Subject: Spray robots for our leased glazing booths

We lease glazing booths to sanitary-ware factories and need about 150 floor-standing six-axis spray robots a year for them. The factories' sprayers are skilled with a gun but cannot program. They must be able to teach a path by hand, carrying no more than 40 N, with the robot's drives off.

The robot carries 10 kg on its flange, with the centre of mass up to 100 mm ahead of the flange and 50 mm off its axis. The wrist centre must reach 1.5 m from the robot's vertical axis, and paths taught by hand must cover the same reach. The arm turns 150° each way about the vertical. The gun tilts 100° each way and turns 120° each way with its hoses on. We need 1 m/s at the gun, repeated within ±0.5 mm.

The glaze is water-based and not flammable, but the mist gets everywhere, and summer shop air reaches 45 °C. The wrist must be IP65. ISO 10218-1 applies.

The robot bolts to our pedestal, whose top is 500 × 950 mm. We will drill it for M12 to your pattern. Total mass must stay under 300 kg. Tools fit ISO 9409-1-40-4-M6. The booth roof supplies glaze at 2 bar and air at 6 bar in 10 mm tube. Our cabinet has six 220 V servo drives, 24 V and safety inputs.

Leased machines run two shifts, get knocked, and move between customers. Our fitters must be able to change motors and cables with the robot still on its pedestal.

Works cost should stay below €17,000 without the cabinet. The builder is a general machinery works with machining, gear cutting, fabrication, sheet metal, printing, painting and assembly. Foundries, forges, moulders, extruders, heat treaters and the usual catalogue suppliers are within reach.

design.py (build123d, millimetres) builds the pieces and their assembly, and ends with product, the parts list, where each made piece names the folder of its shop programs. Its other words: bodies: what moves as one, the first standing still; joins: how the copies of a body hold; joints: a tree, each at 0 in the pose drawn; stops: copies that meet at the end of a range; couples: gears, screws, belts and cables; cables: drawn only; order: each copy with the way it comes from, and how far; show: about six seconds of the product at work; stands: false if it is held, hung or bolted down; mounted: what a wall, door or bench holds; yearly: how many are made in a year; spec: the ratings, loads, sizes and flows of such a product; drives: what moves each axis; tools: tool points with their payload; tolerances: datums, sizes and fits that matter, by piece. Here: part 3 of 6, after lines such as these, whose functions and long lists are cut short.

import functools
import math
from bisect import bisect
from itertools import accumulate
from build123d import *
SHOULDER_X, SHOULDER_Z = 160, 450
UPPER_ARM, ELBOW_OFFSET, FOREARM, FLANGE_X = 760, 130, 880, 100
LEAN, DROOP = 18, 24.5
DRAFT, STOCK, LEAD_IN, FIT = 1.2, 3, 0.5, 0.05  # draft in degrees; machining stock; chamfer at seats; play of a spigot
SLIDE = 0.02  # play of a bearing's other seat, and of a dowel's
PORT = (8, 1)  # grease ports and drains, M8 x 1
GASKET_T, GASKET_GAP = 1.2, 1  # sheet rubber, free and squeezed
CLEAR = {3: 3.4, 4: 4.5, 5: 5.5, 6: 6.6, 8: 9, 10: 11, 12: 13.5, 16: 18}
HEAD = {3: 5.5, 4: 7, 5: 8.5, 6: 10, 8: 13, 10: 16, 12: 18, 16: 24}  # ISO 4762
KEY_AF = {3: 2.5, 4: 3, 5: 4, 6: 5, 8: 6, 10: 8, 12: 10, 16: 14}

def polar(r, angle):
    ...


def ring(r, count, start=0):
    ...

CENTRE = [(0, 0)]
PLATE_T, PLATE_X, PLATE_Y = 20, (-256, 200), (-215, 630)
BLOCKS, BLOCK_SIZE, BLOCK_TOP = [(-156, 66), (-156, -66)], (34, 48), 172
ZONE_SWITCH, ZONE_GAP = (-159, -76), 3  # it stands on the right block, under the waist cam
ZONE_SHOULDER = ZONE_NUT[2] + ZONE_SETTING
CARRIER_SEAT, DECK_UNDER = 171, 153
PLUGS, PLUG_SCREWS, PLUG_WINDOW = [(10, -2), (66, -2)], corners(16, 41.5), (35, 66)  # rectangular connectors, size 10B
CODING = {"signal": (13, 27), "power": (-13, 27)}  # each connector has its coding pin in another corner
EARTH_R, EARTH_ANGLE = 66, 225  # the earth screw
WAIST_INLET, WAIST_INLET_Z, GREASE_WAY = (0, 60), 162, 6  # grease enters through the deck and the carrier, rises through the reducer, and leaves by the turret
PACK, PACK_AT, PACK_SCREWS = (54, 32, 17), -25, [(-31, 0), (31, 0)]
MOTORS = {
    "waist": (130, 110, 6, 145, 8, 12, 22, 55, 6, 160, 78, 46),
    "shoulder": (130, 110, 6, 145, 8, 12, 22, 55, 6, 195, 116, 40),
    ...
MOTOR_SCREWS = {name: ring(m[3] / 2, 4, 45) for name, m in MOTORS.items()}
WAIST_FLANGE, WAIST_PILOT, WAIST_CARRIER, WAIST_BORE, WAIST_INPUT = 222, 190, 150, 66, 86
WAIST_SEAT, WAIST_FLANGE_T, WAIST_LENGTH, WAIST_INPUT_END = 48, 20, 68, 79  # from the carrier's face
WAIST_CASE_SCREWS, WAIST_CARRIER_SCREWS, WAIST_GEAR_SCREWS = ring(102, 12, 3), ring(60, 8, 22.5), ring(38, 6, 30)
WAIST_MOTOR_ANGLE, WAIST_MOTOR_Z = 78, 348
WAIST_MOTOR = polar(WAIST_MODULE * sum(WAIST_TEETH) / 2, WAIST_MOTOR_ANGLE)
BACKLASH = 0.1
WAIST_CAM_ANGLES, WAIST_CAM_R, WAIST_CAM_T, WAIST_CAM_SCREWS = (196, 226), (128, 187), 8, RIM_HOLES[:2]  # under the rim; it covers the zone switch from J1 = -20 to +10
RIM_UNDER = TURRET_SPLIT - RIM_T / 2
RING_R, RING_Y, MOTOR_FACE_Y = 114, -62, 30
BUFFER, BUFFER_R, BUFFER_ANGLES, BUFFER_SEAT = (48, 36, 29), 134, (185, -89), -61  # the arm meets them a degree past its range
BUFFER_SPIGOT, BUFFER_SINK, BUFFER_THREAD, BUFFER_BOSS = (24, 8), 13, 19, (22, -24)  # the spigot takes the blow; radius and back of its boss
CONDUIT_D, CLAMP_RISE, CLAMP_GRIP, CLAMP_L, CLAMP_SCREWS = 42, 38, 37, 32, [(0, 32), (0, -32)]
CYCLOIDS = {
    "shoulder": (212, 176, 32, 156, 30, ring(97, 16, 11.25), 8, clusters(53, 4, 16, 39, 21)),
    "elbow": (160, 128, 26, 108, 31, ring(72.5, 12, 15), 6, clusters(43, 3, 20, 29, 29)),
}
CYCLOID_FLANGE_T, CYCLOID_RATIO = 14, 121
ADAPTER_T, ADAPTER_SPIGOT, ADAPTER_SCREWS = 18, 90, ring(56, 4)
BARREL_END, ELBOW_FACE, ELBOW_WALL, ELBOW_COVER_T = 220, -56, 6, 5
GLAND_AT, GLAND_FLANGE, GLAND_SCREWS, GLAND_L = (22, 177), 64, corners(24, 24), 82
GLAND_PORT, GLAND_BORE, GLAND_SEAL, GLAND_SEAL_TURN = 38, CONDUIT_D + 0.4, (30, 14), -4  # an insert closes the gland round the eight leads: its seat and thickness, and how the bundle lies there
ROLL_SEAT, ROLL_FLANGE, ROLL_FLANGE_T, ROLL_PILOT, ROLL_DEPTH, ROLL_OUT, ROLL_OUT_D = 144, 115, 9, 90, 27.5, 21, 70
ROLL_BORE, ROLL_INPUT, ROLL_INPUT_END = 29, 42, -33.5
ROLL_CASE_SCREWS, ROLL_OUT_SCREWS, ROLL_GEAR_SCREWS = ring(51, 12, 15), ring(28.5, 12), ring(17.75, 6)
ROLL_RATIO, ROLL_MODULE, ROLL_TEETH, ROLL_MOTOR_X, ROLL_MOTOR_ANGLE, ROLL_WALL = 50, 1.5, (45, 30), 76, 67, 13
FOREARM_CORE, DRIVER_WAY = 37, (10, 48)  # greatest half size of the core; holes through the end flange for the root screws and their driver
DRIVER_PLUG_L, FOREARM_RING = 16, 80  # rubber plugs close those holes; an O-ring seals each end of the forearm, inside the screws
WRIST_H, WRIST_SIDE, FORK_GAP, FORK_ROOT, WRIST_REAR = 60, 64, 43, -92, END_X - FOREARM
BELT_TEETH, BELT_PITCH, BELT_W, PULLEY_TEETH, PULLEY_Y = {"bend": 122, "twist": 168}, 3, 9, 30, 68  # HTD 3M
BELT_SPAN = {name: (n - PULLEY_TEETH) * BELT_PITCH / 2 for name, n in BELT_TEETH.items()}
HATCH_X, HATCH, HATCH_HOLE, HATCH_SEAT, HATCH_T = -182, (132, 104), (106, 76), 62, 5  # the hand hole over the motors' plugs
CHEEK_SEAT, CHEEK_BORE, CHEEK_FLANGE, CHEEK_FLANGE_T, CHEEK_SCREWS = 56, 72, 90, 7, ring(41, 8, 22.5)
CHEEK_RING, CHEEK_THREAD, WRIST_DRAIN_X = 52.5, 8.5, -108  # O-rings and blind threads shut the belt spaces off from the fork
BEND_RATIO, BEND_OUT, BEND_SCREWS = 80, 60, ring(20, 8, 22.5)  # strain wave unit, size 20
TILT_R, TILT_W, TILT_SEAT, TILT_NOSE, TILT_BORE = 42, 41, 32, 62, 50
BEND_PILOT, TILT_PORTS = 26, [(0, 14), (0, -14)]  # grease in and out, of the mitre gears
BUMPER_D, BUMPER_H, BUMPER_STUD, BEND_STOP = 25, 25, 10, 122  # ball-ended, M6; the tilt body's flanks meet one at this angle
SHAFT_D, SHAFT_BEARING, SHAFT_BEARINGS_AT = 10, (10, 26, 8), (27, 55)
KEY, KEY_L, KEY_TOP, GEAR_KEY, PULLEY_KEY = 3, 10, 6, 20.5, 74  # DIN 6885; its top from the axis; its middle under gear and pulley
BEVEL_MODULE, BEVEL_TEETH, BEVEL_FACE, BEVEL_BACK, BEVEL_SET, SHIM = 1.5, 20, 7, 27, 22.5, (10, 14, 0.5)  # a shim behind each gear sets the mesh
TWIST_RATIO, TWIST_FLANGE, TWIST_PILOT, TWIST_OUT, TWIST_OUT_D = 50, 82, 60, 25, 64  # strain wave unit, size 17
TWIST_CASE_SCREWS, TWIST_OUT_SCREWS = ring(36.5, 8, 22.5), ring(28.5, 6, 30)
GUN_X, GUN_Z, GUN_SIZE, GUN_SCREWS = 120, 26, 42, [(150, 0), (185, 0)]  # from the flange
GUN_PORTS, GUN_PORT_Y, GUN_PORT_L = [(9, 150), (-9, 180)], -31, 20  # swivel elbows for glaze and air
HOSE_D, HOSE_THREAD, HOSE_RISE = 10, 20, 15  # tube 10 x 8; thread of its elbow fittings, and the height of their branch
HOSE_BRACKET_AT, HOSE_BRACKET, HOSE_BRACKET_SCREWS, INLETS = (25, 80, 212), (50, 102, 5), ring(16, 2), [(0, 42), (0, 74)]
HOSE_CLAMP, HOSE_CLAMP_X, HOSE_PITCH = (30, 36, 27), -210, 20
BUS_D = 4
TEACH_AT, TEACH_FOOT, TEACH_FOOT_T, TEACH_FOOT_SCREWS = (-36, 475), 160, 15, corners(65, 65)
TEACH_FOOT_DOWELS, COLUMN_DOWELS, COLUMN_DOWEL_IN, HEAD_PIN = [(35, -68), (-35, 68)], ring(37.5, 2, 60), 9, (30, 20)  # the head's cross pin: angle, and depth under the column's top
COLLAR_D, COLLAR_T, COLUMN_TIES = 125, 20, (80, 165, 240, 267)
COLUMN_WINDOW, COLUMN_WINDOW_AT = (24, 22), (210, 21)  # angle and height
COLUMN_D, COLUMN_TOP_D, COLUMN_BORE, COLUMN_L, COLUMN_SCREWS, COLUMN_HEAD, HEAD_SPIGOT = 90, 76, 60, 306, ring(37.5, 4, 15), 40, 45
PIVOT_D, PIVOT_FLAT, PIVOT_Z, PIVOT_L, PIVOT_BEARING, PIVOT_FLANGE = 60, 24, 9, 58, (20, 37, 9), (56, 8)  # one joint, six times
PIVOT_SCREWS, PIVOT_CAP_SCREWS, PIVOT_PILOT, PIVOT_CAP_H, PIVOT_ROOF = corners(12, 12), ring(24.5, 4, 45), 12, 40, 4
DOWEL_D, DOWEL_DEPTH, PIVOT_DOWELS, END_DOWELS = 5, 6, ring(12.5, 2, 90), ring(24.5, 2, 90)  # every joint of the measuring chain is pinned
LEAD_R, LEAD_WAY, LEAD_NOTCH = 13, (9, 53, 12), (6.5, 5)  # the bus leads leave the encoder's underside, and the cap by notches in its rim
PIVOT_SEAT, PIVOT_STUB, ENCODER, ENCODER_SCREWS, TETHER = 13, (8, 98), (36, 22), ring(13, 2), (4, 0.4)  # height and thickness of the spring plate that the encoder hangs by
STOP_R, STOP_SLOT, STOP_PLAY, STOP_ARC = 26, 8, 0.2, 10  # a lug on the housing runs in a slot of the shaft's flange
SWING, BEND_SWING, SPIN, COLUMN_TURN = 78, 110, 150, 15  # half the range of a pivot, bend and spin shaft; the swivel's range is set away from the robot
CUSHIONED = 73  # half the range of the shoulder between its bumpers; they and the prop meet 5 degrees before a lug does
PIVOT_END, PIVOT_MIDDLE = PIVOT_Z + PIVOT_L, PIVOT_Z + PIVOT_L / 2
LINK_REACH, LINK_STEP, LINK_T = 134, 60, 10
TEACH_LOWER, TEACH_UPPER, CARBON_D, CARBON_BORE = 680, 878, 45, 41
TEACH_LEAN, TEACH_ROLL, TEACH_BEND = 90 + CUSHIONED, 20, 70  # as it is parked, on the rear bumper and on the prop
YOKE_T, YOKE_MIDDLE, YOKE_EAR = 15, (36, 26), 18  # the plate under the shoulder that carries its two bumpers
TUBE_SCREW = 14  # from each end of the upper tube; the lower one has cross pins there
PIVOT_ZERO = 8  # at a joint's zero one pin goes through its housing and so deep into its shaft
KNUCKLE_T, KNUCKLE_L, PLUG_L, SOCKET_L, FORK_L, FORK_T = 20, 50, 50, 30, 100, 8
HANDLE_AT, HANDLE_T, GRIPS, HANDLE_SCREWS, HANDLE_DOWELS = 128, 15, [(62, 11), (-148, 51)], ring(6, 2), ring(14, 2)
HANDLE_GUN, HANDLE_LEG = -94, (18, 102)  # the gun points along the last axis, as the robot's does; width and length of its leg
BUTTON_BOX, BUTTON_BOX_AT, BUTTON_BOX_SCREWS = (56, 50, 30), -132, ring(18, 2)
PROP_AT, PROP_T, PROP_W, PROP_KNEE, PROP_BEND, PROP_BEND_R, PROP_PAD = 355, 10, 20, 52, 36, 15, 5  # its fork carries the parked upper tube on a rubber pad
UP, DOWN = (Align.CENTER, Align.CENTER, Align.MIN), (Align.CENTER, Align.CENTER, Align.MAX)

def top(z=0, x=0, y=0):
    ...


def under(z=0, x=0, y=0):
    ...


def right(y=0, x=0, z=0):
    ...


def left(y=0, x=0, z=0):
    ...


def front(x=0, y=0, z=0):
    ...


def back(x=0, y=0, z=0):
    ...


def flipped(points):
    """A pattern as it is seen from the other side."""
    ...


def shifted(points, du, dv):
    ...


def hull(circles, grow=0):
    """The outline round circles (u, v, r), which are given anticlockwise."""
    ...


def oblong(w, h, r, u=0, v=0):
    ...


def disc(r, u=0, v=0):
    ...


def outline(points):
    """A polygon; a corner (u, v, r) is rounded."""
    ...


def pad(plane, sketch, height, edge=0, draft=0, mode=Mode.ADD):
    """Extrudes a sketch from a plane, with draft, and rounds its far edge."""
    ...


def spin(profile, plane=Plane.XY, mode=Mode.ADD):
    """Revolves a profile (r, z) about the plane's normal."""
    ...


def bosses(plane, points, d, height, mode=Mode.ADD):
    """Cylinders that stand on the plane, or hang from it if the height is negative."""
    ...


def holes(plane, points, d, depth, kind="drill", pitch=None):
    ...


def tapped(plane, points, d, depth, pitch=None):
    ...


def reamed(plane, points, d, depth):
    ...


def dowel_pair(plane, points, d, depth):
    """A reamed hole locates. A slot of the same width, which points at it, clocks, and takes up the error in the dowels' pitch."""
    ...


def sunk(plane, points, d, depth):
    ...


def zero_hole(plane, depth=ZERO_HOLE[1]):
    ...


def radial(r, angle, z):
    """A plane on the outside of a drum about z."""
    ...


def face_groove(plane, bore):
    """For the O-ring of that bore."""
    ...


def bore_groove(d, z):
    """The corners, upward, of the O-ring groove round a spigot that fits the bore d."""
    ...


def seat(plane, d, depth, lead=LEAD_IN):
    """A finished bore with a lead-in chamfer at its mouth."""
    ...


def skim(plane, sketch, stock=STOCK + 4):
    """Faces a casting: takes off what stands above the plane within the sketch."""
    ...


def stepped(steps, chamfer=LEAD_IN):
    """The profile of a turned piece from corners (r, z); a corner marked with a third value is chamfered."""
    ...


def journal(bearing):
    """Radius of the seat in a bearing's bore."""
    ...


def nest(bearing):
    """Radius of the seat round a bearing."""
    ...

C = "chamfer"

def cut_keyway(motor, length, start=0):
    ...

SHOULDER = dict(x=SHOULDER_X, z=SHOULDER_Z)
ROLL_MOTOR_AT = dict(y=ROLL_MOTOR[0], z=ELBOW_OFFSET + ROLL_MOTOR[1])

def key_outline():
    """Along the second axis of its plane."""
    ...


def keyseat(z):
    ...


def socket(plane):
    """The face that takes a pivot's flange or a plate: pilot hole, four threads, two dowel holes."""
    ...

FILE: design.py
COLUMN = stepped([(COLUMN_BORE / 2, 0), (COLUMN_D / 2, 0, C), (COLUMN_D / 2, 195), (COLUMN_TOP_D / 2, 235), (COLUMN_TOP_D / 2, COLUMN_L), (COLUMN_BORE / 2 + 0.5, COLUMN_L, C),
                  (COLUMN_BORE / 2 + 0.5, COLUMN_L - HEAD_SPIGOT - 4), (COLUMN_BORE / 2, COLUMN_L - HEAD_SPIGOT - 4)])
HEAD_PROFILE = stepped([(0, -HEAD_SPIGOT), (COLUMN_BORE / 2 + 0.54, -HEAD_SPIGOT, C), (COLUMN_BORE / 2 + 0.54, 0), (COLUMN_TOP_D / 2 + 2, 0, C), (COLUMN_TOP_D / 2 + 2, COLUMN_HEAD, C), (0, COLUMN_HEAD)], 1)
CLIP_GROOVE = (19, 1.3)  # DIN 471, 20 x 1.2
COLLAR = stepped([(COLUMN_BORE / 2, 0), (COLLAR_D / 2, 0, C), (COLLAR_D / 2, COLLAR_T + 3, C), (COLUMN_D / 2 + FIT, COLLAR_T + 3, C), (COLUMN_D / 2 + FIT, COLLAR_T), (COLUMN_BORE / 2, COLLAR_T)], 1)
PIVOT_JOURNAL = (PIVOT_BEARING[0] - SLIDE) / 2  # the lower bearing is tight on the shaft, the upper one in the housing; their other rings slide in
PIVOT_SHAFT = stepped([(0, -3), ((PIVOT_PILOT - FIT) / 2, -3, C), ((PIVOT_PILOT - FIT) / 2, 0), (PIVOT_FLANGE[0] / 2, 0, C), (PIVOT_FLANGE[0] / 2, PIVOT_FLANGE[1]), (11.5, PIVOT_FLANGE[1]), (11.5, PIVOT_SEAT),
                       (journal(PIVOT_BEARING), PIVOT_SEAT), (journal(PIVOT_BEARING), PIVOT_SEAT + PIVOT_BEARING[2]), (PIVOT_JOURNAL, PIVOT_SEAT + PIVOT_BEARING[2] + 1),
                       (PIVOT_JOURNAL, PIVOT_END), (CLIP_GROOVE[0] / 2, PIVOT_END), (CLIP_GROOVE[0] / 2, PIVOT_END + CLIP_GROOVE[1]),
                       (PIVOT_JOURNAL, PIVOT_END + CLIP_GROOVE[1]), (PIVOT_JOURNAL, PIVOT_END + 4, C), (PIVOT_STUB[0] / 2, PIVOT_END + 4), (PIVOT_STUB[0] / 2, PIVOT_STUB[1], C), (0, PIVOT_STUB[1])])
PIVOT_HOUSING = stepped([(21.5, PIVOT_Z - PIVOT_FLANGE[1]), (PIVOT_D / 2, PIVOT_Z - PIVOT_FLANGE[1]), (PIVOT_D / 2, PIVOT_END, C), (nest(PIVOT_BEARING), PIVOT_END, C), (nest(PIVOT_BEARING), PIVOT_END - PIVOT_BEARING[2]),
                         (14, PIVOT_END - PIVOT_BEARING[2]), (14, PIVOT_SEAT + PIVOT_BEARING[2]), ((PIVOT_BEARING[1] + SLIDE) / 2, PIVOT_SEAT + PIVOT_BEARING[2]), ((PIVOT_BEARING[1] + SLIDE) / 2, PIVOT_SEAT, C), (21.5, PIVOT_SEAT)])
GLUED = (CARBON_BORE - 0.1) / 2
KNUCKLE = stepped([(0, -22), (CARBON_D / 2, -22, C), (CARBON_D / 2, KNUCKLE_L), (GLUED, KNUCKLE_L), (GLUED, KNUCKLE_L + PLUG_L, C), (15, KNUCKLE_L + PLUG_L), (15, KNUCKLE_L - 12), (0, KNUCKLE_L - 12)], 1)
TUBE_PLUG = stepped([(0, 0), (PIVOT_FLANGE[0] / 2, 0, C), (PIVOT_FLANGE[0] / 2, SOCKET_L, C), (GLUED, SOCKET_L), (GLUED, SOCKET_L + PLUG_L, C), (15, SOCKET_L + PLUG_L), (15, SOCKET_L - 13), (0, SOCKET_L - 13)], 1)
POST_L = HANDLE_AT - PIVOT_MIDDLE
HANDLE_POST = stepped([(0, 0), (22, 0, C), (22, 16), (19, 22), (19, POST_L, C), (0, POST_L)], 1)


def make_column_foot():
    with BuildPart() as foot:
        pad(top(), oblong(TEACH_FOOT, TEACH_FOOT, 15), TEACH_FOOT_T)
        holes(under(), TEACH_FOOT_SCREWS, CLEAR[10], TEACH_FOOT_T)
        sunk(under(), COLUMN_SCREWS, 11, 7)
        holes(under(7), COLUMN_SCREWS, CLEAR[6], TEACH_FOOT_T - 7)
        dowel_pair(under(), flipped(TEACH_FOOT_DOWELS), 8, TEACH_FOOT_T)
        dowel_pair(under(), COLUMN_DOWELS, 6, TEACH_FOOT_T)
    return foot.part


def make_column_collar():
    with BuildPart() as collar:
        spin(COLLAR)
        holes(under(), COLUMN_SCREWS + COLUMN_DOWELS, CLEAR[6], COLLAR_T)  # its recess centres it, and the dowels pass freely from column to foot
    return collar.part

def make_column():
    with BuildPart() as column:
        spin(COLUMN)
        tapped(under(), COLUMN_SCREWS, 6, 14)
        reamed(under(), COLUMN_DOWELS, 6 - SLIDE, COLUMN_DOWEL_IN + 1)
        reamed(radial(COLUMN_TOP_D / 2, HEAD_PIN[0], COLUMN_L - HEAD_PIN[1]), CENTRE, DOWEL_D + SLIDE, (COLUMN_TOP_D - COLUMN_BORE) / 2)
        skim(radial(COLUMN_BORE / 2 - 3, *COLUMN_WINDOW_AT), oblong(*COLUMN_WINDOW, 4.2), (COLUMN_D - COLUMN_BORE) / 2 + 4)
    return column.part


def make_column_head():
    with BuildPart() as head:
        spin(HEAD_PROFILE)
        socket(top(COLUMN_HEAD))
        reamed(radial(COLUMN_BORE / 2 + 1, HEAD_PIN[0] - COLUMN_TURN, -HEAD_PIN[1]), CENTRE, DOWEL_D - SLIDE, 8)
    return head.part


def stop_arc(half, width):
    """A band with round ends on the side away from the housing's flat."""
    with BuildSketch() as band:
        SlotArc(Edge.make_three_point_arc(*(polar(STOP_R, 180 + angle) for angle in (-half, 0, half))), width)
    return band.face()


FLANGE_DOWELS = [(PIVOT_DOWELS[0][1], 0), PIVOT_DOWELS[0]]  # one of them takes the dowel, as the joint needs its stops


def flanged_shaft(swing):
    with BuildPart() as shaft:
        spin(PIVOT_SHAFT)
        skim(under(PIVOT_Z), stop_arc(swing + STOP_ARC - math.degrees(STOP_PLAY / STOP_R), STOP_SLOT), PIVOT_Z)
        holes(under(), PIVOT_SCREWS, CLEAR[4], PIVOT_FLANGE[1])
        reamed(under(), flipped(FLANGE_DOWELS), DOWEL_D + SLIDE, DOWEL_DEPTH)
        zero_hole(back(-PIVOT_BEARING[0] / 2, 0, PIVOT_MIDDLE), PIVOT_ZERO)
    return shaft.part


def make_pivot_shaft():
    return flanged_shaft(SWING)


def make_bend_shaft():
    return flanged_shaft(BEND_SWING)


def make_spin_shaft():
    return flanged_shaft(SPIN)


def make_pivot_housing():
    flat, lug = front(PIVOT_FLAT, 0, PIVOT_MIDDLE), stop_arc(STOP_ARC, STOP_SLOT - 2 * STOP_PLAY)
    with BuildPart() as housing:
        spin(PIVOT_HOUSING)
        skim(under(PIVOT_Z), disc(PIVOT_D - 5) - lug, PIVOT_FLANGE[1])
        tapped(top(PIVOT_END), PIVOT_CAP_SCREWS, 4, 11)
        reamed(top(PIVOT_END), END_DOWELS, DOWEL_D - SLIDE, DOWEL_DEPTH)
        skim(flat, oblong(80, 110, 11), PIVOT_D / 2 - PIVOT_FLAT)
        socket(flat)
        zero_hole(back(-PIVOT_D / 2, 0, PIVOT_MIDDLE), 17)
    return housing.part


def make_pivot_cap():
    with BuildPart() as cap:
        pad(top(), oblong(2 * PIVOT_FLAT, PIVOT_D, 2), PIVOT_CAP_H)
        seat(under(), ENCODER[0] + 4, PIVOT_CAP_H - PIVOT_ROOF, 0)
        sunk(top(PIVOT_CAP_H), PIVOT_CAP_SCREWS, 7.5, 4)
        holes(top(PIVOT_CAP_H - 4), PIVOT_CAP_SCREWS, CLEAR[4], PIVOT_CAP_H - 4)
        holes(top(PIVOT_CAP_H), ENCODER_SCREWS, CLEAR[3], PIVOT_ROOF)
        skim(under(LEAD_WAY[2]), oblong(*LEAD_WAY[:2], 4.2), LEAD_WAY[2])
        skim(under(LEAD_NOTCH[1]), oblong(LEAD_NOTCH[0], PIVOT_D + 16, 3.1), LEAD_NOTCH[1])
        holes(back(-PIVOT_FLAT, 0, PIVOT_CAP_H - PIVOT_ROOF - ENCODER[1] - 2), CENTRE, 4, 5, "jig")  # for the key of the encoder's clamp ring
    return cap.part


def make_link_plate():
    with BuildPart() as plate:
        pad(top(), outline([(-30, -30, 6), (45, -30, 20), (LINK_REACH - 32, 12, 20), (LINK_REACH + 24, 12, 6), (LINK_REACH + 24, LINK_STEP + 24, 6), (LINK_REACH - 40, LINK_STEP + 24, 20), (38, 30, 20), (-30, 30, 6)]), LINK_T)
        holes(top(LINK_T), CENTRE, 32, LINK_T, "laser")
        holes(top(LINK_T), PIVOT_CAP_SCREWS + shifted(PIVOT_SCREWS, LINK_REACH, LINK_STEP), CLEAR[4], LINK_T)
        dowel_pair(top(LINK_T), [(v, u) for u, v in END_DOWELS[::-1]], DOWEL_D, LINK_T)
        dowel_pair(top(LINK_T), shifted(PIVOT_DOWELS[::-1], LINK_REACH, LINK_STEP), DOWEL_D, LINK_T)
    return plate.part


TUBE_SLOPE = math.radians(90 - CUSHIONED)
YOKE_BUMPERS = [(way * (CARBON_D / 2 + BUMPER_D / 2 + (BUMPER_H - BUMPER_D / 2 - PIVOT_FLAT) * math.cos(TUBE_SLOPE)) / math.sin(TUBE_SLOPE), -PIVOT_MIDDLE - KNUCKLE_T / 2) for way in (1, -1)]


def make_stop_yoke():
    """It lies on the flat of the shoulder's housing, and reaches round the knuckle to both sides."""
    (u, v), (half, high), ear = YOKE_BUMPERS[0], YOKE_MIDDLE, YOKE_EAR
    side = [(half, -high, 8), (half + 12, v - ear, 10), (u + ear, v - ear, 12), (u + ear, v + ear, 12), (half, high, 12)]
    with BuildPart() as yoke:
        pad(top(), outline(side + [(-a, b, r) for a, b, r in side[::-1]]), YOKE_T)
        holes(top(YOKE_T), PIVOT_SCREWS, CLEAR[4], YOKE_T)
        tapped(top(YOKE_T), YOKE_BUMPERS, 6, YOKE_T)
    return yoke.part


def make_knuckle():
    with BuildPart() as knuckle:
        spin(KNUCKLE)
        for side in (front(KNUCKLE_T / 2), back(-KNUCKLE_T / 2)):
            skim(side, oblong(110, 88, 11, 0, -8), (CARBON_D - KNUCKLE_T) / 2)
        socket(front(KNUCKLE_T / 2))
        reamed(back(-GLUED, 0, KNUCKLE_L + TUBE_SCREW), CENTRE, DOWEL_D - SLIDE, GLUED - 14)
        holes(left(CARBON_D / 2, 0, KNUCKLE_L - 7), CENTRE, 8, CARBON_D, "jig")  # the lead's way into the tube
    return knuckle.part


def make_tube_plug():
    with BuildPart() as plug:
        spin(TUBE_PLUG)
        socket(under().rotated((0, 0, 90)))
        holes(left(PIVOT_FLANGE[0] / 2, 0, SOCKET_L - 7), CENTRE, 8, 16, "jig")  # the lead's way into the tube
        tapped(back(-GLUED, 0, SOCKET_L + TUBE_SCREW), CENTRE, 4, GLUED - 14)  # right through into the bore
    return plug.part


BRACKET_DOWELS = [(v, u) for u, v in PIVOT_DOWELS]


def make_wrist_bracket():
    """From the end of the upper tube round to the flat of the bend pivot; the origin is the wrist centre."""
    near, far, web = -FORK_L, -PIVOT_FLAT, -PIVOT_FLAT - PIVOT_MIDDLE
    plan = [(near, 22), (near, -41, 12), (far - FORK_T, -41, 5.2), (far - FORK_T, web - 20), (far, web - 20), (far, FORK_T - 41, 4), (near + FORK_T, FORK_T - 41, 6), (near + FORK_T, 22)]
    with BuildPart() as bracket:
        pad(top(-20), outline(plan), 40)
        for side in (back(near), front(far, web)):
            holes(side, PIVOT_SCREWS, CLEAR[4], FORK_T)
            dowel_pair(side, BRACKET_DOWELS, DOWEL_D, FORK_T)
    return bracket.part


def make_handle_post():
    with BuildPart() as post:
        spin(HANDLE_POST)
        socket(under())
        tapped(top(POST_L), HANDLE_SCREWS, 5, 12)
        reamed(top(POST_L), HANDLE_DOWELS, DOWEL_D - SLIDE, DOWEL_DEPTH)
    return post.part


BAR_H, BAR_TAIL = 12, 18
HANDLE_GUN_SCREWS = [(HANDLE_GUN + u, 0) for u, _ in GUN_SCREWS]
LEG_X = (GUN_SIZE / 2, GUN_SIZE / 2 + HANDLE_LEG[0])


def make_handle_bar():
    """x runs toward the front grip, y away from the post."""
    (a, _), (b, drop) = GRIPS
    shape = [(a + 14, 0, 4), (a + 14, 22, 8), (LEG_X[1], 22, 8), (LEG_X[1], HANDLE_LEG[1], 4), (LEG_X[0], HANDLE_LEG[1], 2), (LEG_X[0], BAR_H, 4), (-20, BAR_H, 8), (-28, BAR_TAIL, 8),
             (b + 14, BAR_TAIL, 8), (b + 14, drop + 14, 12), (b - 14, drop + 14, 12), (b - 14, 0, 4)]
    edge = Plane((0, 0, HANDLE_T / 2), (1, 0, 0), (0, -1, 0))
    with BuildPart() as bar:
        pad(top(), outline(shape), HANDLE_T)
        tapped(top(HANDLE_T), GRIPS, 8, HANDLE_T)
        holes(edge, HANDLE_SCREWS, CLEAR[5], BAR_H)
        dowel_pair(edge, HANDLE_DOWELS, DOWEL_D, BAR_H)
        holes(front(LEG_X[1], 0, HANDLE_T / 2), HANDLE_GUN_SCREWS, CLEAR[6], HANDLE_LEG[0], "jig")
        tapped(edge, shifted(BUTTON_BOX_SCREWS, BUTTON_BOX_AT, 0), 4, 8)
    return bar.part


CARBON_STEP = PIVOT_END - PIVOT_FLAT + KNUCKLE_T / 2  # between the two tubes, across
PROP_ARC = math.radians(PROP_BEND) * (PROP_BEND_R + 0.43 * PROP_T)
FORK_R = CARBON_D / 2 + 1 + PROP_PAD
KNEE_END = (PROP_KNEE + polar(PROP_BEND_R + PROP_T / 2, PROP_BEND)[1], PROP_AT + PROP_T + PROP_BEND_R - polar(PROP_BEND_R + PROP_T / 2, PROP_BEND)[0])  # across and along the lower tube
PROP_RISE = LINK_REACH - CARBON_D / 2 - PROP_PAD + (TEACH_LOWER - KNEE_END[1]) * math.sin(TUBE_SLOPE) - KNEE_END[0] * math.cos(TUBE_SLOPE)  # from there up to the fork's floor
PROP_FORK = (CARBON_STEP, PROP_KNEE + PROP_ARC + PROP_RISE / math.cos(math.radians(PROP_BEND) - TUBE_SLOPE) + FORK_R)  # in the flat
PROP_UPPER = Pos(0, PROP_KNEE, PROP_T + PROP_BEND_R) * Rot(PROP_BEND, 0, 0) * Pos(0, -PROP_KNEE - PROP_ARC, -PROP_T - PROP_BEND_R)  # where the flat lies beyond the bend


def prop_flat():
    """The blank of the prop: a ring at the origin, a stem along y, and a fork."""
    (x, y), half = PROP_FORK, PROP_W / 2
    stem = outline([(-half, 0), (half, 0), (half, PROP_KNEE + 25, 20), (x + half, y - 55, 20), (x + half, y - 10), (x - half, y - 10), (x - half, y - 51, 20), (-half, PROP_KNEE + 29, 20)])
    fork = disc(FORK_R + 8, x, y) - oblong(100, 60, 1, x, y + 26)
    return (stem + disc(CARBON_D / 2 + 9) + fork - disc(FORK_R, x, y) - disc(CARBON_D / 2 + 0.1)).face()


def make_prop():
    flat, knee = prop_flat(), Axis((0, PROP_KNEE, PROP_T + PROP_BEND_R), (1, 0, 0))
    with BuildPart() as prop:
        pad(top(), (flat & oblong(200, 100, 1, 0, PROP_KNEE - 50)).face(), PROP_T)
        revolve(right(PROP_KNEE, 0, PROP_T / 2) * Face.make_rect(PROP_W, PROP_T), knee, PROP_BEND)
        pad(Plane(PROP_UPPER), (flat & oblong(300, 300, 1, 0, PROP_KNEE + PROP_ARC + 150)).face(), PROP_T)
    return prop.part


# ---------------------------------------------------------------- Bought units, to their catalogue sizes
def turned(*profile):
    with BuildPart() as piece:
        spin(list(profile))
    return piece.part


def sleeve(bore, d, length):
    return turned((bore / 2, 0), (d / 2, 0), (d / 2, length), (bore / 2, length))


def drill(plane, points, d, depth):
    bosses(plane, points, d, -depth, Mode.SUBTRACT)


def hexagon(across, u=0, v=0):
    return outline(shifted(ring(across / math.sqrt(3), 6), u, v))


def make_screw(d, length, kind="ISO4762"):
    with BuildPart() as screw:
        shank = [(0, -length), (0.4 * d, -length), (d / 2, 0.1 * d - length), (d / 2, 0)]
        head = {"ISO4762": [(HEAD[d] / 2, 0), (HEAD[d] / 2, 0.9 * d), (0.45 * HEAD[d], d), (0, d)], "ISO4026": [(0, 0)],
                "ISO7380": [(0.95 * d, 0), (0.95 * d, 0.08 * d), (0.75 * d, 0.35 * d), (0.4 * d, 0.55 * d), (0, 0.55 * d)]}[kind]
        spin(shank + head)
        pad(top(head[-1][1]), hexagon(KEY_AF[d] if kind == "ISO4762" else 0.55 * d), -0.45 * d, mode=Mode.SUBTRACT)
    return screw.part


def make_nut(d=10, across=16, height=8.4):
    with BuildPart() as nut:
        pad(top(), hexagon(across) - disc(d / 2), height)
    return nut.part


def make_dowel(d, length):
    return turned((0, 0), (0.4 * d, 0), (d / 2, 0.1 * d), (d / 2, length - 0.1 * d), (0.4 * d, length), (0, length))


def make_bearing_ring(size, outer):
    bore, d, width = size
    play = 0.05 * outer
    land, race, a, b = bore / 2 + 0.16 * (d - bore) + play, bore / 2 + 0.3 * (d - bore) + play, 0.3 * width - play, 0.7 * width + play
    rim = (d if outer else bore) / 2
    return turned((rim, 0), (land, 0), (land, a), (race, a), (race, b), (land, b), (land, width), (rim, width))


def make_shaft_seal(d, outer, width):
    r, h = d / 2, (outer - d) / 2
    case = [(0.93, 0), (1, 0.1), (1, 0.9), (0.93, 1), (0.76, 1), (0.72, 0.95), (0.72, 0.28)]
    lip = [(0.3, 0.28), (0.25, 0.42), (0.36, 0.6), (0.36, 0.88), (0.3, 0.95), (0.23, 0.95), (0, 0.72), (0.205, 0.28), (0.2, 0.18), (0.01, 0.04), (0.03, 0), (0.22, 0)]
    return turned(*[(r + a * h, b * width) for a, b in case], *[(r + a * min(width, h), b * width) for a, b in lip])


def make_o_ring(bore, cord):
    with BuildPart() as o_ring:
        Torus((bore + cord) / 2, cord / 2)
    return o_ring.part


def make_grease_plug():
    return make_screw(PORT[0], 8, "ISO4026")


def make_key():
    with BuildPart() as key:
        pad(top(), key_outline(), KEY)
    return key.part


def make_lead_insert(bore, thick, leads):
    """A rubber disc that is squeezed into that bore, with a hole for each lead: (diameter, place)."""
    with BuildPart() as insert:
        bosses(top(), CENTRE, bore + 2.4, thick)
        for size, place in leads:
            drill(top(thick), [place], size, thick)
    return insert.part


def make_driver_plug():
    r = DRIVER_WAY[0] / 2 + 0.2
    return turned((0, -DRIVER_PLUG_L), (r - 0.6, -DRIVER_PLUG_L), (r, 1.5 - DRIVER_PLUG_L), (r, 0), (0, 0))


def make_cable_tie(d):
    """Round a column of that diameter and the bus lead on its -x side."""
    bundle = [(0, 0, d / 2), (-(d + BUS_D) / 2, 0, BUS_D / 2)]
    with BuildPart() as tie:
        pad(top(), hull(bundle, 1.3) + oblong(8, 6, 1, 0, d / 2 + 3) - hull(bundle), 4.8)
    return tie.part


def make_circlip():
    inner = CLIP_GROOVE[0] / 2
    with BuildPart() as clip:
        pad(top(), disc(inner + 2.1, 0, 0.5) + oblong(11.6, 7, 1.5, 0, 0.7 - inner) - disc(inner) - oblong(3.6, 12, 0.5, 0, -inner), 1.2)
        drill(top(1.2), [(3.8, -10.6), (-3.8, -10.6)], 2, 1.2)
    return clip.part


def make_earth_terminal():
    """The lead leaves along x."""
    with BuildPart() as terminal:
        pad(top(), disc(6) + oblong(14, 4.8, 0.5, 7) - disc(3.2), 1)
        spin([(1.8, 13), (3.35, 13), (3.35, 26.5), (2.8, 26.5), (2.8, 18.4), (1.8, 18.4)], front(0, 0, 2.8))
    return terminal.part


# Servo motors: z = 0 is the flange's face, the shaft points to +z, the plugs to -y
def plug_spots(name):
    """The power plug and the encoder plug."""
    frame, body, cap = MOTORS[name][0], MOTORS[name][9], MOTORS[name][11]
    return [(20, -frame / 2, 45 - body), (-20, -frame / 2, 45 - body)] if frame > 100 else [(9, -frame / 2, 20 - body), (-8, -frame / 2, 7 - body - cap)]


def make_stator(name):
    frame, pilot, pilot_h, circle, screw, flange, shaft, _, _, body, _, _ = MOTORS[name]
    square = oblong(frame, frame, 0.08 * frame)
    with BuildPart() as stator:
        pad(top(), square, -body)
        for a in range(45, 360, 90):  # room for the screws at the corners
            pad(top(-flange), hull([(*polar(circle / 2, a), HEAD[screw] / 2 + 1.5), (*polar(circle / 2 + 0.2 * frame, a), 0.2 * frame)]), -body, mode=Mode.SUBTRACT)
        drill(top(), MOTOR_SCREWS[name], CLEAR[screw], flange)
        bosses(top(), CENTRE, pilot - FIT, pilot_h)
        if name != "wrist":
            face_groove(top(), pilot + 3)
        spin([(0, pilot_h), (shaft / 2 + 0.05, pilot_h), (shaft / 2 + 0.05, -flange - 6), (0.26 * frame, -flange - 6), (0.26 * frame, 0.3 * frame - body), (0.36 * frame, 0.3 * frame - body), (0.36 * frame, -body), (0, -body)], mode=Mode.SUBTRACT)
        if frame < 100:
            pad(Plane(Pos(plug_spots(name)[0]) * right(1).location), oblong(16, 20, 2), 11, 1)  # keyed power plug
    return stator.part


def make_rotor(name):
    frame, _, _, _, _, flange, shaft, length, key, body, _, cap = MOTORS[name]
    r, magnets, end = shaft / 2, 0.26 * frame - 0.6, 8 - body - cap
    with BuildPart() as rotor:
        spin([(0, end), (r, end), (r, 0.3 * frame + 1 - body), (magnets, 0.3 * frame + 1 - body), (magnets, -flange - 6.1), (r, -flange - 6.1), (r, length - 0.5), (r - 0.5, length), (0, length)])
        if frame > 60:
            drill(top(length), CENTRE, 6, 14)
        pad(front(r - 2, 0, 0.58 * length), hull([(0, 0.32 * length - key / 2, key / 2 - 0.01), (0, key / 2 - 0.32 * length, key / 2 - 0.01)]), key / 2 + 1.5)  # DIN 6885
    return rotor.part


def make_brake(name):
    frame, shaft, body = MOTORS[name][0], MOTORS[name][6], MOTORS[name][9]
    return turned((shaft / 2 + 0.1, -body), (0.36 * frame, -body), (0.36 * frame, 0.3 * frame - body), (shaft / 2 + 0.1, 0.3 * frame - body))


def make_motor_encoder(name):
    frame, _, _, _, _, _, shaft, _, _, body, d, cap = MOTORS[name]
    foot = max(d / 2, 0.4 * frame)
    with BuildPart() as encoder:
        spin([(shaft / 2 + 0.1, -body), (foot, -body), (foot, -body - 0.3 * cap), (d / 2 - 1, -body - 0.3 * cap - 1), (d / 2 - 1, -body - cap, 3), (0, -body - cap), (0, 7 - body - cap), (shaft / 2 + 0.1, 7 - body - cap)])
        if frame < 100:
            pad(Plane(Pos(plug_spots(name)[1]) * right(14).location), oblong(12, 12, 2), 24, 1)  # keyed signal plug
    return encoder.part


def make_motor_plug():
    """A round angle plug on the side of a large motor."""
    with BuildPart() as plug:
        pad(right(), oblong(30, 30, 4), 4)
        spin([(0, 0), (13, 0), (13, 12), (14.5, 12), (14.5, 20), (12, 20), (12, 38, 6), (0, 38)], right())
        spin([(0, 0), (10.5, 0), (10.5, 30), (12, 30), (12, 42), (7, 46), (0, 46)], top(0, 0, -26))
    return plug.part


# Reducers: z = 0 is the case's seat, the output points to +z
PILOT_RING = -6  # where the O-ring lies on a case's pilot
FACE_RINGS = {"waist": 72, "inlet": 9, "shoulder": 18, "elbow": 18, "adapter": 93, "roll": 34, "bend": 48, "gland": 48}  # bores of those on the outputs, on the back of the elbow's case, and under the gland
CASE_PORT = radial(CYCLOIDS["elbow"][0] / 2, 180, CYCLOID_FLANGE_T / 2)  # the elbow reducer's grease outlet


def make_case(flange, flange_t, pilot, depth, bore, screws, size, rear=0, rear_bore=0):
    """The ring with the pins or the rigid teeth, which holds the main bearing and the seals."""
    wall = [(rear_bore / 2, rear - depth), (rear_bore / 2, -depth)] if rear else [(bore / 2, -depth)]
    inner = [(bore / 2, flange_t), (bore / 2, flange_t - 3), (bore / 2 + 4, flange_t - 3), (bore / 2 + 4, -4), (bore / 2, -4)] + [(bore / 2, rear - depth)] * bool(rear)
    with BuildPart() as case:
        spin(stepped([*wall, ((pilot - FIT) / 2, -depth, C), *bore_groove(pilot, PILOT_RING), ((pilot - FIT) / 2, 0), (flange / 2, 0), (flange / 2, flange_t, C), *inner]))
        drill(top(flange_t), screws, CLEAR[size], flange_t)
    return case.part


def make_output(d, height, bore, flange_t, back_z, cavity, cavity_end, screws, size, deep, through=0, o_ring=0):
    """The carrier or the flexible cup, with the inner race of the main bearing."""
    r = bore / 2 - 0.1
    race = [(r, back_z), (r, -3.9), (r + 4, -3.9), (r + 4, flange_t - 3.1), (r, flange_t - 3.1), (r, flange_t + 0.5)]
    with BuildPart() as output:
        spin(stepped([(cavity / 2, back_z), *race, ((d - FIT) / 2, flange_t + 1.5), ((d - FIT) / 2, height, C), (through / 2, height), (through / 2, cavity_end), (cavity / 2, cavity_end)]))
        drill(top(height), screws, size, deep)
        if o_ring:
            face_groove(top(height), o_ring)
    return output.part


def cycloid_bore(name):
    return ADAPTER_SPIGOT if name == "elbow" else CYCLOIDS[name][3] - 14


def make_cycloid_case(name):
    flange, pilot, depth, _, _, screws, size, _ = CYCLOIDS[name]
    with BuildPart() as case:
        add(make_case(flange, CYCLOID_FLANGE_T, pilot, depth, cycloid_bore(name), screws, size))
        if name == "elbow":
            drill(under(-depth), ADAPTER_SCREWS, 6, 14)
            face_groove(under(-depth), FACE_RINGS["adapter"])
            drill(CASE_PORT, CENTRE, PORT[0], 10)
            drill(CASE_PORT, CENTRE, 4, (flange - ADAPTER_SPIGOT) / 2)
    return case.part


def make_cycloid_output(name):
    _, _, depth, output, height, _, _, screws = CYCLOIDS[name]
    return make_output(output, height, cycloid_bore(name), CYCLOID_FLANGE_T, 5 - depth, 40.2, 10, screws, 8, 16, 12, FACE_RINGS[name])


def motor_gap(name):
    """From a cycloidal reducer's seat back to its motor's flange."""
    return MOTOR_FACE_Y - RING_Y if name == "shoulder" else CYCLOIDS[name][2] + ADAPTER_T


def make_cycloid_input(name):
    start, shaft, length = 8 - motor_gap(name), MOTORS[name][6], MOTORS[name][7]
    with BuildPart() as gear_shaft:
        spin([(shaft / 2, start), (20, start), (20, 9.9), (5.5, 9.9), (5.5, start + length), (3.3, start + length), (3.3, start + length - 8), (shaft / 2, start + length - 8)])
        cut_keyway(name, length - 8, start)
    return gear_shaft.part


def make_waist_case():
    with BuildPart() as case:
        add(make_case(WAIST_FLANGE, WAIST_FLANGE_T, WAIST_PILOT, WAIST_LENGTH - WAIST_SEAT, WAIST_CARRIER + 10, flipped(WAIST_CASE_SCREWS), 8, 6, WAIST_INPUT + 0.1))
        drill(under(WAIST_SEAT - WAIST_LENGTH), ring(WAIST_INLET[1], 4), 14, 6)  # open to the centre gear's chamber
    return case.part


def make_waist_carrier():
    inlet = top(WAIST_SEAT, WAIST_INLET[0], -WAIST_INLET[1])
    with BuildPart() as carrier:
        add(make_output(WAIST_CARRIER, WAIST_SEAT, WAIST_CARRIER + 10, WAIST_FLANGE_T, WAIST_SEAT - WAIST_LENGTH + 6.1, WAIST_INPUT + 0.2, 20, WAIST_CARRIER_SCREWS, 10, 20, WAIST_BORE, FACE_RINGS["waist"]))
        drill(inlet, CENTRE, GREASE_WAY, WAIST_LENGTH)
        face_groove(inlet, FACE_RINGS["inlet"])
    return carrier.part


def hollow_input(bore, d, start, end, screws, size, deep):
    with BuildPart() as shaft:
        spin(stepped([(bore / 2, start), ((d - FIT) / 2, start, C), ((d - FIT) / 2, end), (bore / 2, end)], 0.3))
        drill(under(start), screws, size, deep)
    return shaft.part


def make_waist_input():
    return hollow_input(WAIST_BORE, WAIST_INPUT, WAIST_SEAT - WAIST_INPUT_END, 19.9, WAIST_GEAR_SCREWS, 5, 10)


def make_roll_case():
    return make_case(ROLL_FLANGE, ROLL_FLANGE_T, ROLL_PILOT, ROLL_DEPTH, 70, ROLL_CASE_SCREWS, 4, 7, ROLL_INPUT + 0.1)


def make_roll_output():
    return make_output(ROLL_OUT_D, ROLL_OUT, 70, ROLL_FLANGE_T, 7.1 - ROLL_DEPTH, ROLL_INPUT + 0.2, 8, ROLL_OUT_SCREWS, 4, 10, ROLL_BORE, FACE_RINGS["roll"])


def make_roll_input():
    return hollow_input(ROLL_BORE, ROLL_INPUT, ROLL_INPUT_END, 7.9, ROLL_GEAR_SCREWS, 3, 7)


def make_wave_generator(start, end, disc_from, disc_to, d, key, collar=None):
    with BuildPart() as generator:
        spin(stepped([(0, start), (SHAFT_D / 2, start, C), (SHAFT_D / 2, disc_from), (d / 2, disc_from), (d / 2, disc_to), (SHAFT_D / 2, disc_to), (SHAFT_D / 2, end, C), (0, end)]))
        keyseat(key)
        if collar:
            bosses(top(collar[0]), CENTRE, SHIM[1], collar[1] - collar[0])
    return generator.part


def make_bend_case():
    """The bend unit lies along z from the wrist centre."""
    with BuildPart() as case:
        spin(stepped([(BEND_OUT / 2 + 0.1, TILT_SEAT + 5), ((CHEEK_BORE - FIT) / 2, TILT_SEAT + 5, C), *bore_groove(CHEEK_BORE, CHEEK_RING), ((CHEEK_BORE - FIT) / 2, CHEEK_SEAT), (CHEEK_FLANGE / 2, CHEEK_SEAT),
                      (CHEEK_FLANGE / 2, CHEEK_SEAT + CHEEK_FLANGE_T), (18, CHEEK_SEAT + CHEEK_FLANGE_T), (15, PULLEY_Y - 2), (SHAFT_D / 2 + 0.05, PULLEY_Y - 2), (SHAFT_D / 2 + 0.05, 58), (BEND_OUT / 2 + 0.1, 58), (BEND_OUT / 2 + 0.1, 47.1), (33.1, 47.1), (33.1, 40.9), (BEND_OUT / 2 + 0.1, 40.9)]))
        drill(top(CHEEK_SEAT + CHEEK_FLANGE_T), CHEEK_SCREWS, CLEAR[4], CHEEK_FLANGE_T)
    return case.part


def make_bend_output():
    with BuildPart() as output:
        spin(stepped([(0, TILT_SEAT - 3), ((BEND_PILOT - FIT) / 2, TILT_SEAT - 3, C), ((BEND_PILOT - FIT) / 2, TILT_SEAT), (BEND_OUT / 2, TILT_SEAT), (BEND_OUT / 2, 41), (33, 41), (33, 47), (BEND_OUT / 2, 47), (BEND_OUT / 2, 57.9), (25.1, 57.9), (25.1, 44), (0, 44)]))
        drill(under(TILT_SEAT), BEND_SCREWS, 4, 10)
        face_groove(under(TILT_SEAT), FACE_RINGS["bend"])
    return output.part


def make_bend_input():
    return make_wave_generator(44.1, 88, 48, 57.9, 50, PULLEY_KEY)


def make_twist_case():
    return make_case(TWIST_FLANGE, 8, TWIST_PILOT, 20, 46, TWIST_CASE_SCREWS, 3, 5, SHAFT_D + 0.1)


def make_twist_output():
    with BuildPart() as output:
        add(make_output(TWIST_OUT_D, TWIST_OUT, 46, 8, -14.9, 40.2, 6, TWIST_OUT_SCREWS, 3, 8))
        drill(top(TWIST_OUT), CENTRE, 20, 3)
    return output.part


def make_twist_input():
    """Along z from the wrist centre, like the bevel gear on it."""
    return make_wave_generator(12, TILT_NOSE + 5.9, TILT_NOSE - 14.9, TILT_NOSE - 6, 40, GEAR_KEY, (BEVEL_BACK, TILT_NOSE - 20.5))


def make_bevel_gear():
    """A mitre gear whose apex is the origin; one tooth and the set screw point along x."""
    m, pitch = BEVEL_MODULE, BEVEL_MODULE * BEVEL_TEETH / 2
    cone, angle = pitch * math.sqrt(2), math.radians(20)
    toe = 1 - BEVEL_FACE / cone

    def half(h):
        t = math.acos(min(cone * math.cos(angle) / (cone + h), 1))
        return (cone + h) * ((math.pi * m - 2 * BACKLASH) / (4 * cone) + math.tan(angle) - angle - math.tan(t) + t)

    def heel(h, scale=1):
        return (scale * (pitch + h / math.sqrt(2)), scale * (pitch - h / math.sqrt(2)))

    flank = [(half(h), h) for h in (-1.7 * m, -0.7 * m, -0.35 * m, 0, 0.35 * m, 0.7 * m, 0.95 * m)]
    section = flank + [(-t, h) for t, h in flank[::-1]]
    tooth = Solid.make_loft([Wire.make_polygon([(heel(h, s)[0], s * t, heel(h, s)[1]) for t, h in section]) for s in (toe + 0.01, 0.99)], ruled=True)
    with BuildPart() as wheel:
        spin([(SHAFT_D / 2, 12), heel(-2.2 * m, toe), heel(-1.25 * m, toe), heel(-1.25 * m), heel(-3 * m), (10, heel(-3 * m)[1]), (10, BEVEL_BACK - SHIM[2]), (SHAFT_D / 2, BEVEL_BACK - SHIM[2])])
        with PolarLocations(0, BEVEL_TEETH):
            add(tooth)
        cut_keyway("wrist", BEVEL_BACK)
        drill(front(10, 0, BEVEL_SET), CENTRE, 4, 6)
    return wheel.part


PULLEY_R, PULLEY_HUB, PULLEY_RIM, PULLEY_FACE = PULLEY_TEETH * BELT_PITCH / math.tau, 7.5, 1.2, 10.3
BELT_Y = PULLEY_Y + PULLEY_HUB + PULLEY_RIM + PULLEY_FACE / 2

def make_pulley(flanged=True):
    """HTD 3M; the teeth lie so that a groove points along x. The belt slides on over the driven one, which has no flanges."""
    tip, start = PULLEY_R - 0.381, PULLEY_HUB + PULLEY_RIM
    groove = [(-1.2, 0), (-0.92, 0.6), (-0.65, 1.05), (0, 1.28), (0.65, 1.05), (0.92, 0.6), (1.2, 0)]
    teeth = [polar(tip - deep, 360 * k / PULLEY_TEETH + math.degrees(along / tip)) for k in range(PULLEY_TEETH) for along, deep in groove]
    with BuildPart() as pulley:
        bosses(top(), CENTRE, 22, PULLEY_HUB)
        pad(top(PULLEY_HUB), outline(teeth), PULLEY_FACE + 2 * PULLEY_RIM)
        for z in (PULLEY_HUB, start + PULLEY_FACE) if flanged else ():
            bosses(top(z), CENTRE, 32, PULLEY_RIM)
        drill(under(), CENTRE, SHAFT_D, 30)
        cut_keyway("wrist", 30)
        drill(front(11, 0, 4), CENTRE, 4, 7)
    return pulley.part


def make_belt(name):
    """Round its two pulleys, at the origin and along -x; the width is centred on z = 0."""
    span, turn = BELT_SPAN[name], math.pi * PULLEY_R

    def spot(s, h):
        side, s = (1, s) if s < span + turn else (-1, s - span - turn)
        a = max(s - span, 0) / PULLEY_R
        x, y = span / 2 - min(s, span) - (PULLEY_R + h) * math.sin(a), (PULLEY_R + h) * math.cos(a)
        return (side * x - span / 2, side * y)

    tooth = [(-1.1, 0), (-0.8, 0.7), (-0.35, 1.15), (0.35, 1.15), (0.8, 0.7), (1.1, 0)]
    inside = [spot((k + 0.5) * BELT_PITCH + u, -0.381 - deep) for k in range(BELT_TEETH[name]) for u, deep in tooth]
    with BuildPart() as belt:
        pad(top(-BELT_W / 2), Face(hull([(0, 0, PULLEY_R + 0.8), (-span, 0, PULLEY_R + 0.8)]).outer_wire(), [Wire.make_polygon(inside)]), BELT_W)
    return belt.part


def make_buffer():
    with BuildPart() as buffer:
        pad(top(), oblong(BUFFER[1], BUFFER[0], 4), BUFFER[2], 2)
        spin(stepped([(0, 0.5 - BUFFER_SPIGOT[1]), ((BUFFER_SPIGOT[0] - FIT) / 2, 0.5 - BUFFER_SPIGOT[1], C), ((BUFFER_SPIGOT[0] - FIT) / 2, 0), (0, 0)]))
        drill(top(BUFFER[2]), CENTRE, CLEAR[12], BUFFER[2] + BUFFER_SPIGOT[1])
        drill(top(BUFFER[2]), CENTRE, 20, BUFFER_SINK)
    return buffer.part


def make_fender():
    with BuildPart() as fender:
        pad(top(), oblong(BUFFER[1], BUFFER[0], 4), BUFFER[2], 2)
        drill(top(BUFFER[2]), CENTRE, CLEAR[8], BUFFER[2])
        drill(top(BUFFER[2]), CENTRE, 15, 10)
    return fender.part


def make_bumper():
    r = BUMPER_D / 2
    with BuildPart() as bumper:
        spin([(0, -BUMPER_STUD), (2.5, -BUMPER_STUD), (3, 0.5 - BUMPER_STUD), (3, 0), (r, 0), (r, BUMPER_H - r), (0, BUMPER_H - r)])
        with Locations((0, 0, BUMPER_H - r)):
            Sphere(r, arc_size1=0, align=UP)
    return bumper.part


def make_prop_pad():
    """A half-round strip in the prop's fork, whose centre is the origin."""
    with BuildPart() as strip:
        revolve(Plane.XZ * (disc(PROP_PAD, FORK_R) & oblong(20, 20, 1, FORK_R - 10)).face(), Axis.Z, 160)
    return strip.part


def make_hose_clamp():
    with BuildPart() as clamp:
        pad(top(), oblong(*HOSE_CLAMP[:2], 2), HOSE_CLAMP[2], 1)
        drill(front(HOSE_CLAMP[0] / 2, 0, HOSE_CLAMP[2] / 2), ring(HOSE_PITCH / 2, 2), HOSE_D + 0.1, HOSE_CLAMP[0])
        drill(top(HOSE_CLAMP[2]), CENTRE, CLEAR[5], HOSE_CLAMP[2])
        drill(top(HOSE_CLAMP[2]), CENTRE, 9, 3)
    return clamp.part


def make_carbon_tube(length, hole):
    with BuildPart() as tube:
        add(sleeve(CARBON_BORE, CARBON_D, length))
        drill(back(-CARBON_D / 2), [(0, TUBE_SCREW), (0, length - TUBE_SCREW)], hole, 4)
    return tube.part


def make_conduit_clamp(inserts=False):
    with BuildPart() as clamp:
        pad(top(), oblong(CLAMP_L, 78, 4), CLAMP_GRIP)
        pad(front(-CLAMP_L / 2, 0, CLAMP_RISE), disc(CONDUIT_D / 2 + 5.5), CLAMP_L, 1)
        drill(front(CLAMP_L / 2, 0, CLAMP_RISE), CENTRE, CONDUIT_D + 0.4, CLAMP_L)
        drill(under(), CLAMP_SCREWS, *((6, 12) if inserts else (CLEAR[6], CLAMP_RISE)))
    return clamp.part


def make_conduit_gland():
    r = GLAND_BORE / 2
    with BuildPart() as gland:
        pad(top(), oblong(GLAND_FLANGE, GLAND_FLANGE, 6), 6)
        spin([(0, 0), (r + 4, 0), (r + 4, 40), (r + 7, 40), (r + 7, GLAND_L - 12), (r + 3, GLAND_L), (0, GLAND_L)])
        drill(top(GLAND_L), CENTRE, GLAND_PORT, GLAND_L)
        drill(top(GLAND_L), CENTRE, GLAND_BORE, GLAND_L - GLAND_SEAL[0])
        drill(under(), CENTRE, GLAND_BORE, GLAND_SEAL[0] - 3)
        face_groove(under(), FACE_RINGS["gland"])
        drill(top(6), GLAND_SCREWS, CLEAR[5], 6)
    return gland.part


def make_connector_housing(use):
    """Size 10B, bulkhead, with its insert, its coding pin and two locking levers."""
    with BuildPart() as housing:
        pad(top(), oblong(43, 93, 4), 4)
        pad(top(), oblong(43, 73, 5), 29)
        pad(top(), oblong(PLUG_WINDOW[0] - 2, PLUG_WINDOW[1] - 4, 3), -12)
        for side in (1, -1):
            pad(top(14), oblong(51, 12, 2, 0, side * 30), 15, 1)
        drill(top(4), PLUG_SCREWS, CLEAR[4], 4)
        bosses(top(29), [CODING[use]], 5, 10)
    return housing.part


def make_connector_hood(use):
    """Its gland points straight back, past the edge of the mounting plate."""
    with BuildPart() as hood:
        pad(top(29), oblong(43, 73, 5), 57, 5, 2)
        pad(top(86), hexagon(30), 8)
        spin([(0, 86), (14, 86), (14, 112, 5), (0, 112)])
        drill(top(112), CENTRE, 19, 24)
        drill(under(29), flipped([CODING[use]]), 5.4, 11)
    return hood.part


def make_hose_fitting():
    """A swivel elbow that takes a tube at each end; its branch points along x."""
    r, branch = HOSE_THREAD / 2, front(26, 0, HOSE_RISE)
    with BuildPart() as fitting:
        pad(top(), hexagon(24), 6)
        spin([(0, -14), (r - 2, -14), (r - 1, -9), (r, -8), (r, 0), (9.5, 0), (9.5, 25, 4), (0, 25)])
        bosses(branch, CENTRE, 16, -26)
        drill(under(-14), CENTRE, HOSE_D + 0.1, HOSE_RISE + 19)
        drill(branch, CENTRE, HOSE_D + 0.1, 16)
        drill(branch, CENTRE, HOSE_D - 2, 26)
    return fitting.part


def make_zone_switch():
    high = RIM_UNDER - WAIST_CAM_T - ZONE_GAP - BLOCK_TOP
    with BuildPart() as switch:
        pad(top(ZONE_SHOULDER), hexagon(22), 5)
        spin([(0, -18), (4, -18), (5, -12), (6, -12), (6, ZONE_SHOULDER), (10.5, ZONE_SHOULDER), (10.5, 33), (9, 33), (9, high, 1), (0, high)])
    return switch.part


def make_battery_pack():
    with BuildPart() as pack:
        pad(top(), oblong(*PACK[:2], 3), PACK[2], 2)
        pad(top(), oblong(PACK[0] + 16, 10, 3), 3)
        drill(top(3), PACK_SCREWS, CLEAR[3], 3)
    return pack.part


def make_spray_gun():
    """Along z from the tool flange; it hangs by its face at +x."""
    start, end = GUN_X + 16, GUN_X + 84
    with BuildPart() as gun:
        pad(top(start), oblong(GUN_SIZE, GUN_SIZE, 6), end - start, 2)
        spin([(0, GUN_X - 6), (9, GUN_X - 6), (9, GUN_X + 4), (17, GUN_X + 4), (17, end + 12), (19, end + 12), (19, end + 26), (13, end + 30), (3, end + 33), (0, end + 33)])
        for y in (11, -11):
            pad(top(end + 26), oblong(8, 7, 2, 0, y), 18, 1, 4)  # horns of the air cap
        for x, z in GUN_PORTS:
            bosses(right(4 - GUN_SIZE / 2), [(x, z)], 16, 22)
            bosses(top(z, x, GUN_PORT_Y), CENTRE, 15, -GUN_PORT_L)
            drill(under(z - GUN_PORT_L, x, GUN_PORT_Y), CENTRE, HOSE_D + 0.1, 14)
        drill(front(GUN_SIZE / 2), [(v, u) for u, v in GUN_SCREWS], 6, 13)
    return gun.part


def make_angle_encoder():
    """It rides on its shaft, and a spring plate ties it to the roof of a pivot's cap, at z = 0."""
    high, thick = TETHER
    with BuildPart() as encoder:
        spin([(7.1, -ENCODER[1]), (ENCODER[0] / 2, -ENCODER[1], 1), (ENCODER[0] / 2, -high - 2), (9.5, -high - 2), (9.5, -high + 1), (0, -high + 1), (0, -4), (8.1, -4), (8.1, -8.1), (7.1, -8.1)])
        pad(top(-high), disc(16) - oblong(21, 21, 6) + oblong(5, 24, 1), thick)
        bosses(top(), ENCODER_SCREWS, 5.6, -high)
        drill(top(), ENCODER_SCREWS, 3, high)
    return encoder.part


def make_encoder_hub():
    r = PIVOT_STUB[0] / 2
    return turned((r, -ENCODER[1] - 4), (7, -ENCODER[1] - 4), (7, -8), (8, -8), (8, -4.1), (r, -4.1))


def make_grip():
    return turned((0, -14), (4, -14), (4, 0), (25, 0), (25, 4), (15, 12, 6), (13, 30), (15.5, 62, 200), (14, 100), (19, 108), (19, 115, 2), (0, 115))


def make_button_box():
    with BuildPart() as box:
        pad(top(), oblong(*BUTTON_BOX[:2], 3), BUTTON_BOX[2], 1.5)
        bosses(top(BUTTON_BOX[2]), [(0, 12), (0, -12)], 15, 5)
        drill(top(BUTTON_BOX[2]), BUTTON_BOX_SCREWS, CLEAR[4], BUTTON_BOX[2])
    return box.part


def make_bus_plug():
    return turned((0, 0), (4, 0), (7.5, 14), (7.5, 34), (6, 34), (6, 44), (0, 44))


# ---------------------------------------------------------------- Where the links stand
def at(frame, plane=Plane.XY, turn=0):
    return frame * plane.location * Rot(0, 0, turn)


def spot(frame, *point):
    return [round(v, 3) for v in (frame * Pos(*point)).position]


def normal(place, sign=1):
    return [round(sign * v, 6) for v in Plane(place).z_dir]


BASE = Pos(0, 0, PLATE_T)
ARM = BASE * Pos(SHOULDER_X, 0, SHOULDER_Z) * Rot(0, LEAN - 90, 0)
ELBOW = ARM * Pos(UPPER_ARM, 0, 0) * Rot(0, DROOP + 90 - LEAN, 0)
FORE = ELBOW * Pos(0, 0, ELBOW_OFFSET)
WRIST = FORE * Pos(FOREARM, 0, 0)
TOOL = at(WRIST, front(FLANGE_X), 90)
WAIST_UNIT, SHOULDER_UNIT, ELBOW_UNIT = at(BASE, under(CARRIER_SEAT + WAIST_SEAT)), at(BASE, right(RING_Y, **SHOULDER)), at(ELBOW, right(ELBOW_FACE))
MOTOR_AT = {"waist": at(BASE, under(WAIST_MOTOR_Z, *WAIST_MOTOR)), "shoulder": at(BASE, right(MOTOR_FACE_Y, **SHOULDER)), "elbow": at(ELBOW_UNIT, top(-motor_gap("elbow")), 180),
            "roll": at(ELBOW, front(ROLL_MOTOR_X, **ROLL_MOTOR_AT), -90), "bend": at(WRIST, left(WRIST_SIDE, -BELT_SPAN["bend"])), "twist": at(WRIST, right(-WRIST_SIDE, -BELT_SPAN["twist"]), 180)}
EARTH = at(BASE, under(DECK_UNDER, *polar(EARTH_R, EARTH_ANGLE)), -EARTH_ANGLE)
HOSE_PLATE = at(ELBOW, left(HOSE_BRACKET_AT[1], HOSE_BRACKET_AT[0], HOSE_BRACKET_AT[2]), 180)
HOSE_HOLDER = at(WRIST, top(HATCH_SEAT + GASKET_GAP + HATCH_T, HOSE_CLAMP_X))
FOOT_PLATE = BASE * Pos(*TEACH_AT)
COLUMN_AT = FOOT_PLATE * Pos(0, 0, TEACH_FOOT_T + COLLAR_T)
T1 = at(COLUMN_AT, top(COLUMN_L + COLUMN_HEAD), -90)
T2 = at(T1 * Rot(0, 0, 90), right(PIVOT_END - PIVOT_FLAT, LINK_REACH, PIVOT_MIDDLE + LINK_STEP), -90)
LOWER = T2 * Rot(0, 0, TEACH_LEAN + 90)
T3 = LOWER * Pos(TEACH_LOWER, 0, 0) * Rot(0, 0, -TEACH_LEAN)
T4 = T3 * Plane((LINK_STEP + PIVOT_MIDDLE, LINK_REACH, PIVOT_END - PIVOT_FLAT), (0, 0, 1), (-1, 0, 0)).location
UPPER_L = TEACH_UPPER - LINK_STEP - PIVOT_MIDDLE
UPPER = Pos(spot(T4, 0, 0, -UPPER_L)) * Rot(TEACH_ROLL, 0, 0)
T5 = at(UPPER, right(-PIVOT_FLAT), 180)
BENT = UPPER * Rot(0, TEACH_BEND, 0)
T6 = at(BENT, back(PIVOT_MIDDLE))
HANDLE = BENT * Plane((HANDLE_AT, -HANDLE_T / 2, 0), (0, 0, 1), (0, 1, 0)).location

# ---------------------------------------------------------------- Assembly, step by step
PLACES, BODIES, JOINS, SCREWS, O_RINGS = {}, {"frame": []}, [], {}, {}


def fit(piece, body, *places):
    """Sets copies of a piece on a body, and gives their names."""
    first = len(PLACES.setdefault(piece, []))
    PLACES[piece] += places
    names = [f"{piece}-{first + k + 1}" for k in range(len(places))]
    BODIES.setdefault(body, []).extend(names)
    return names
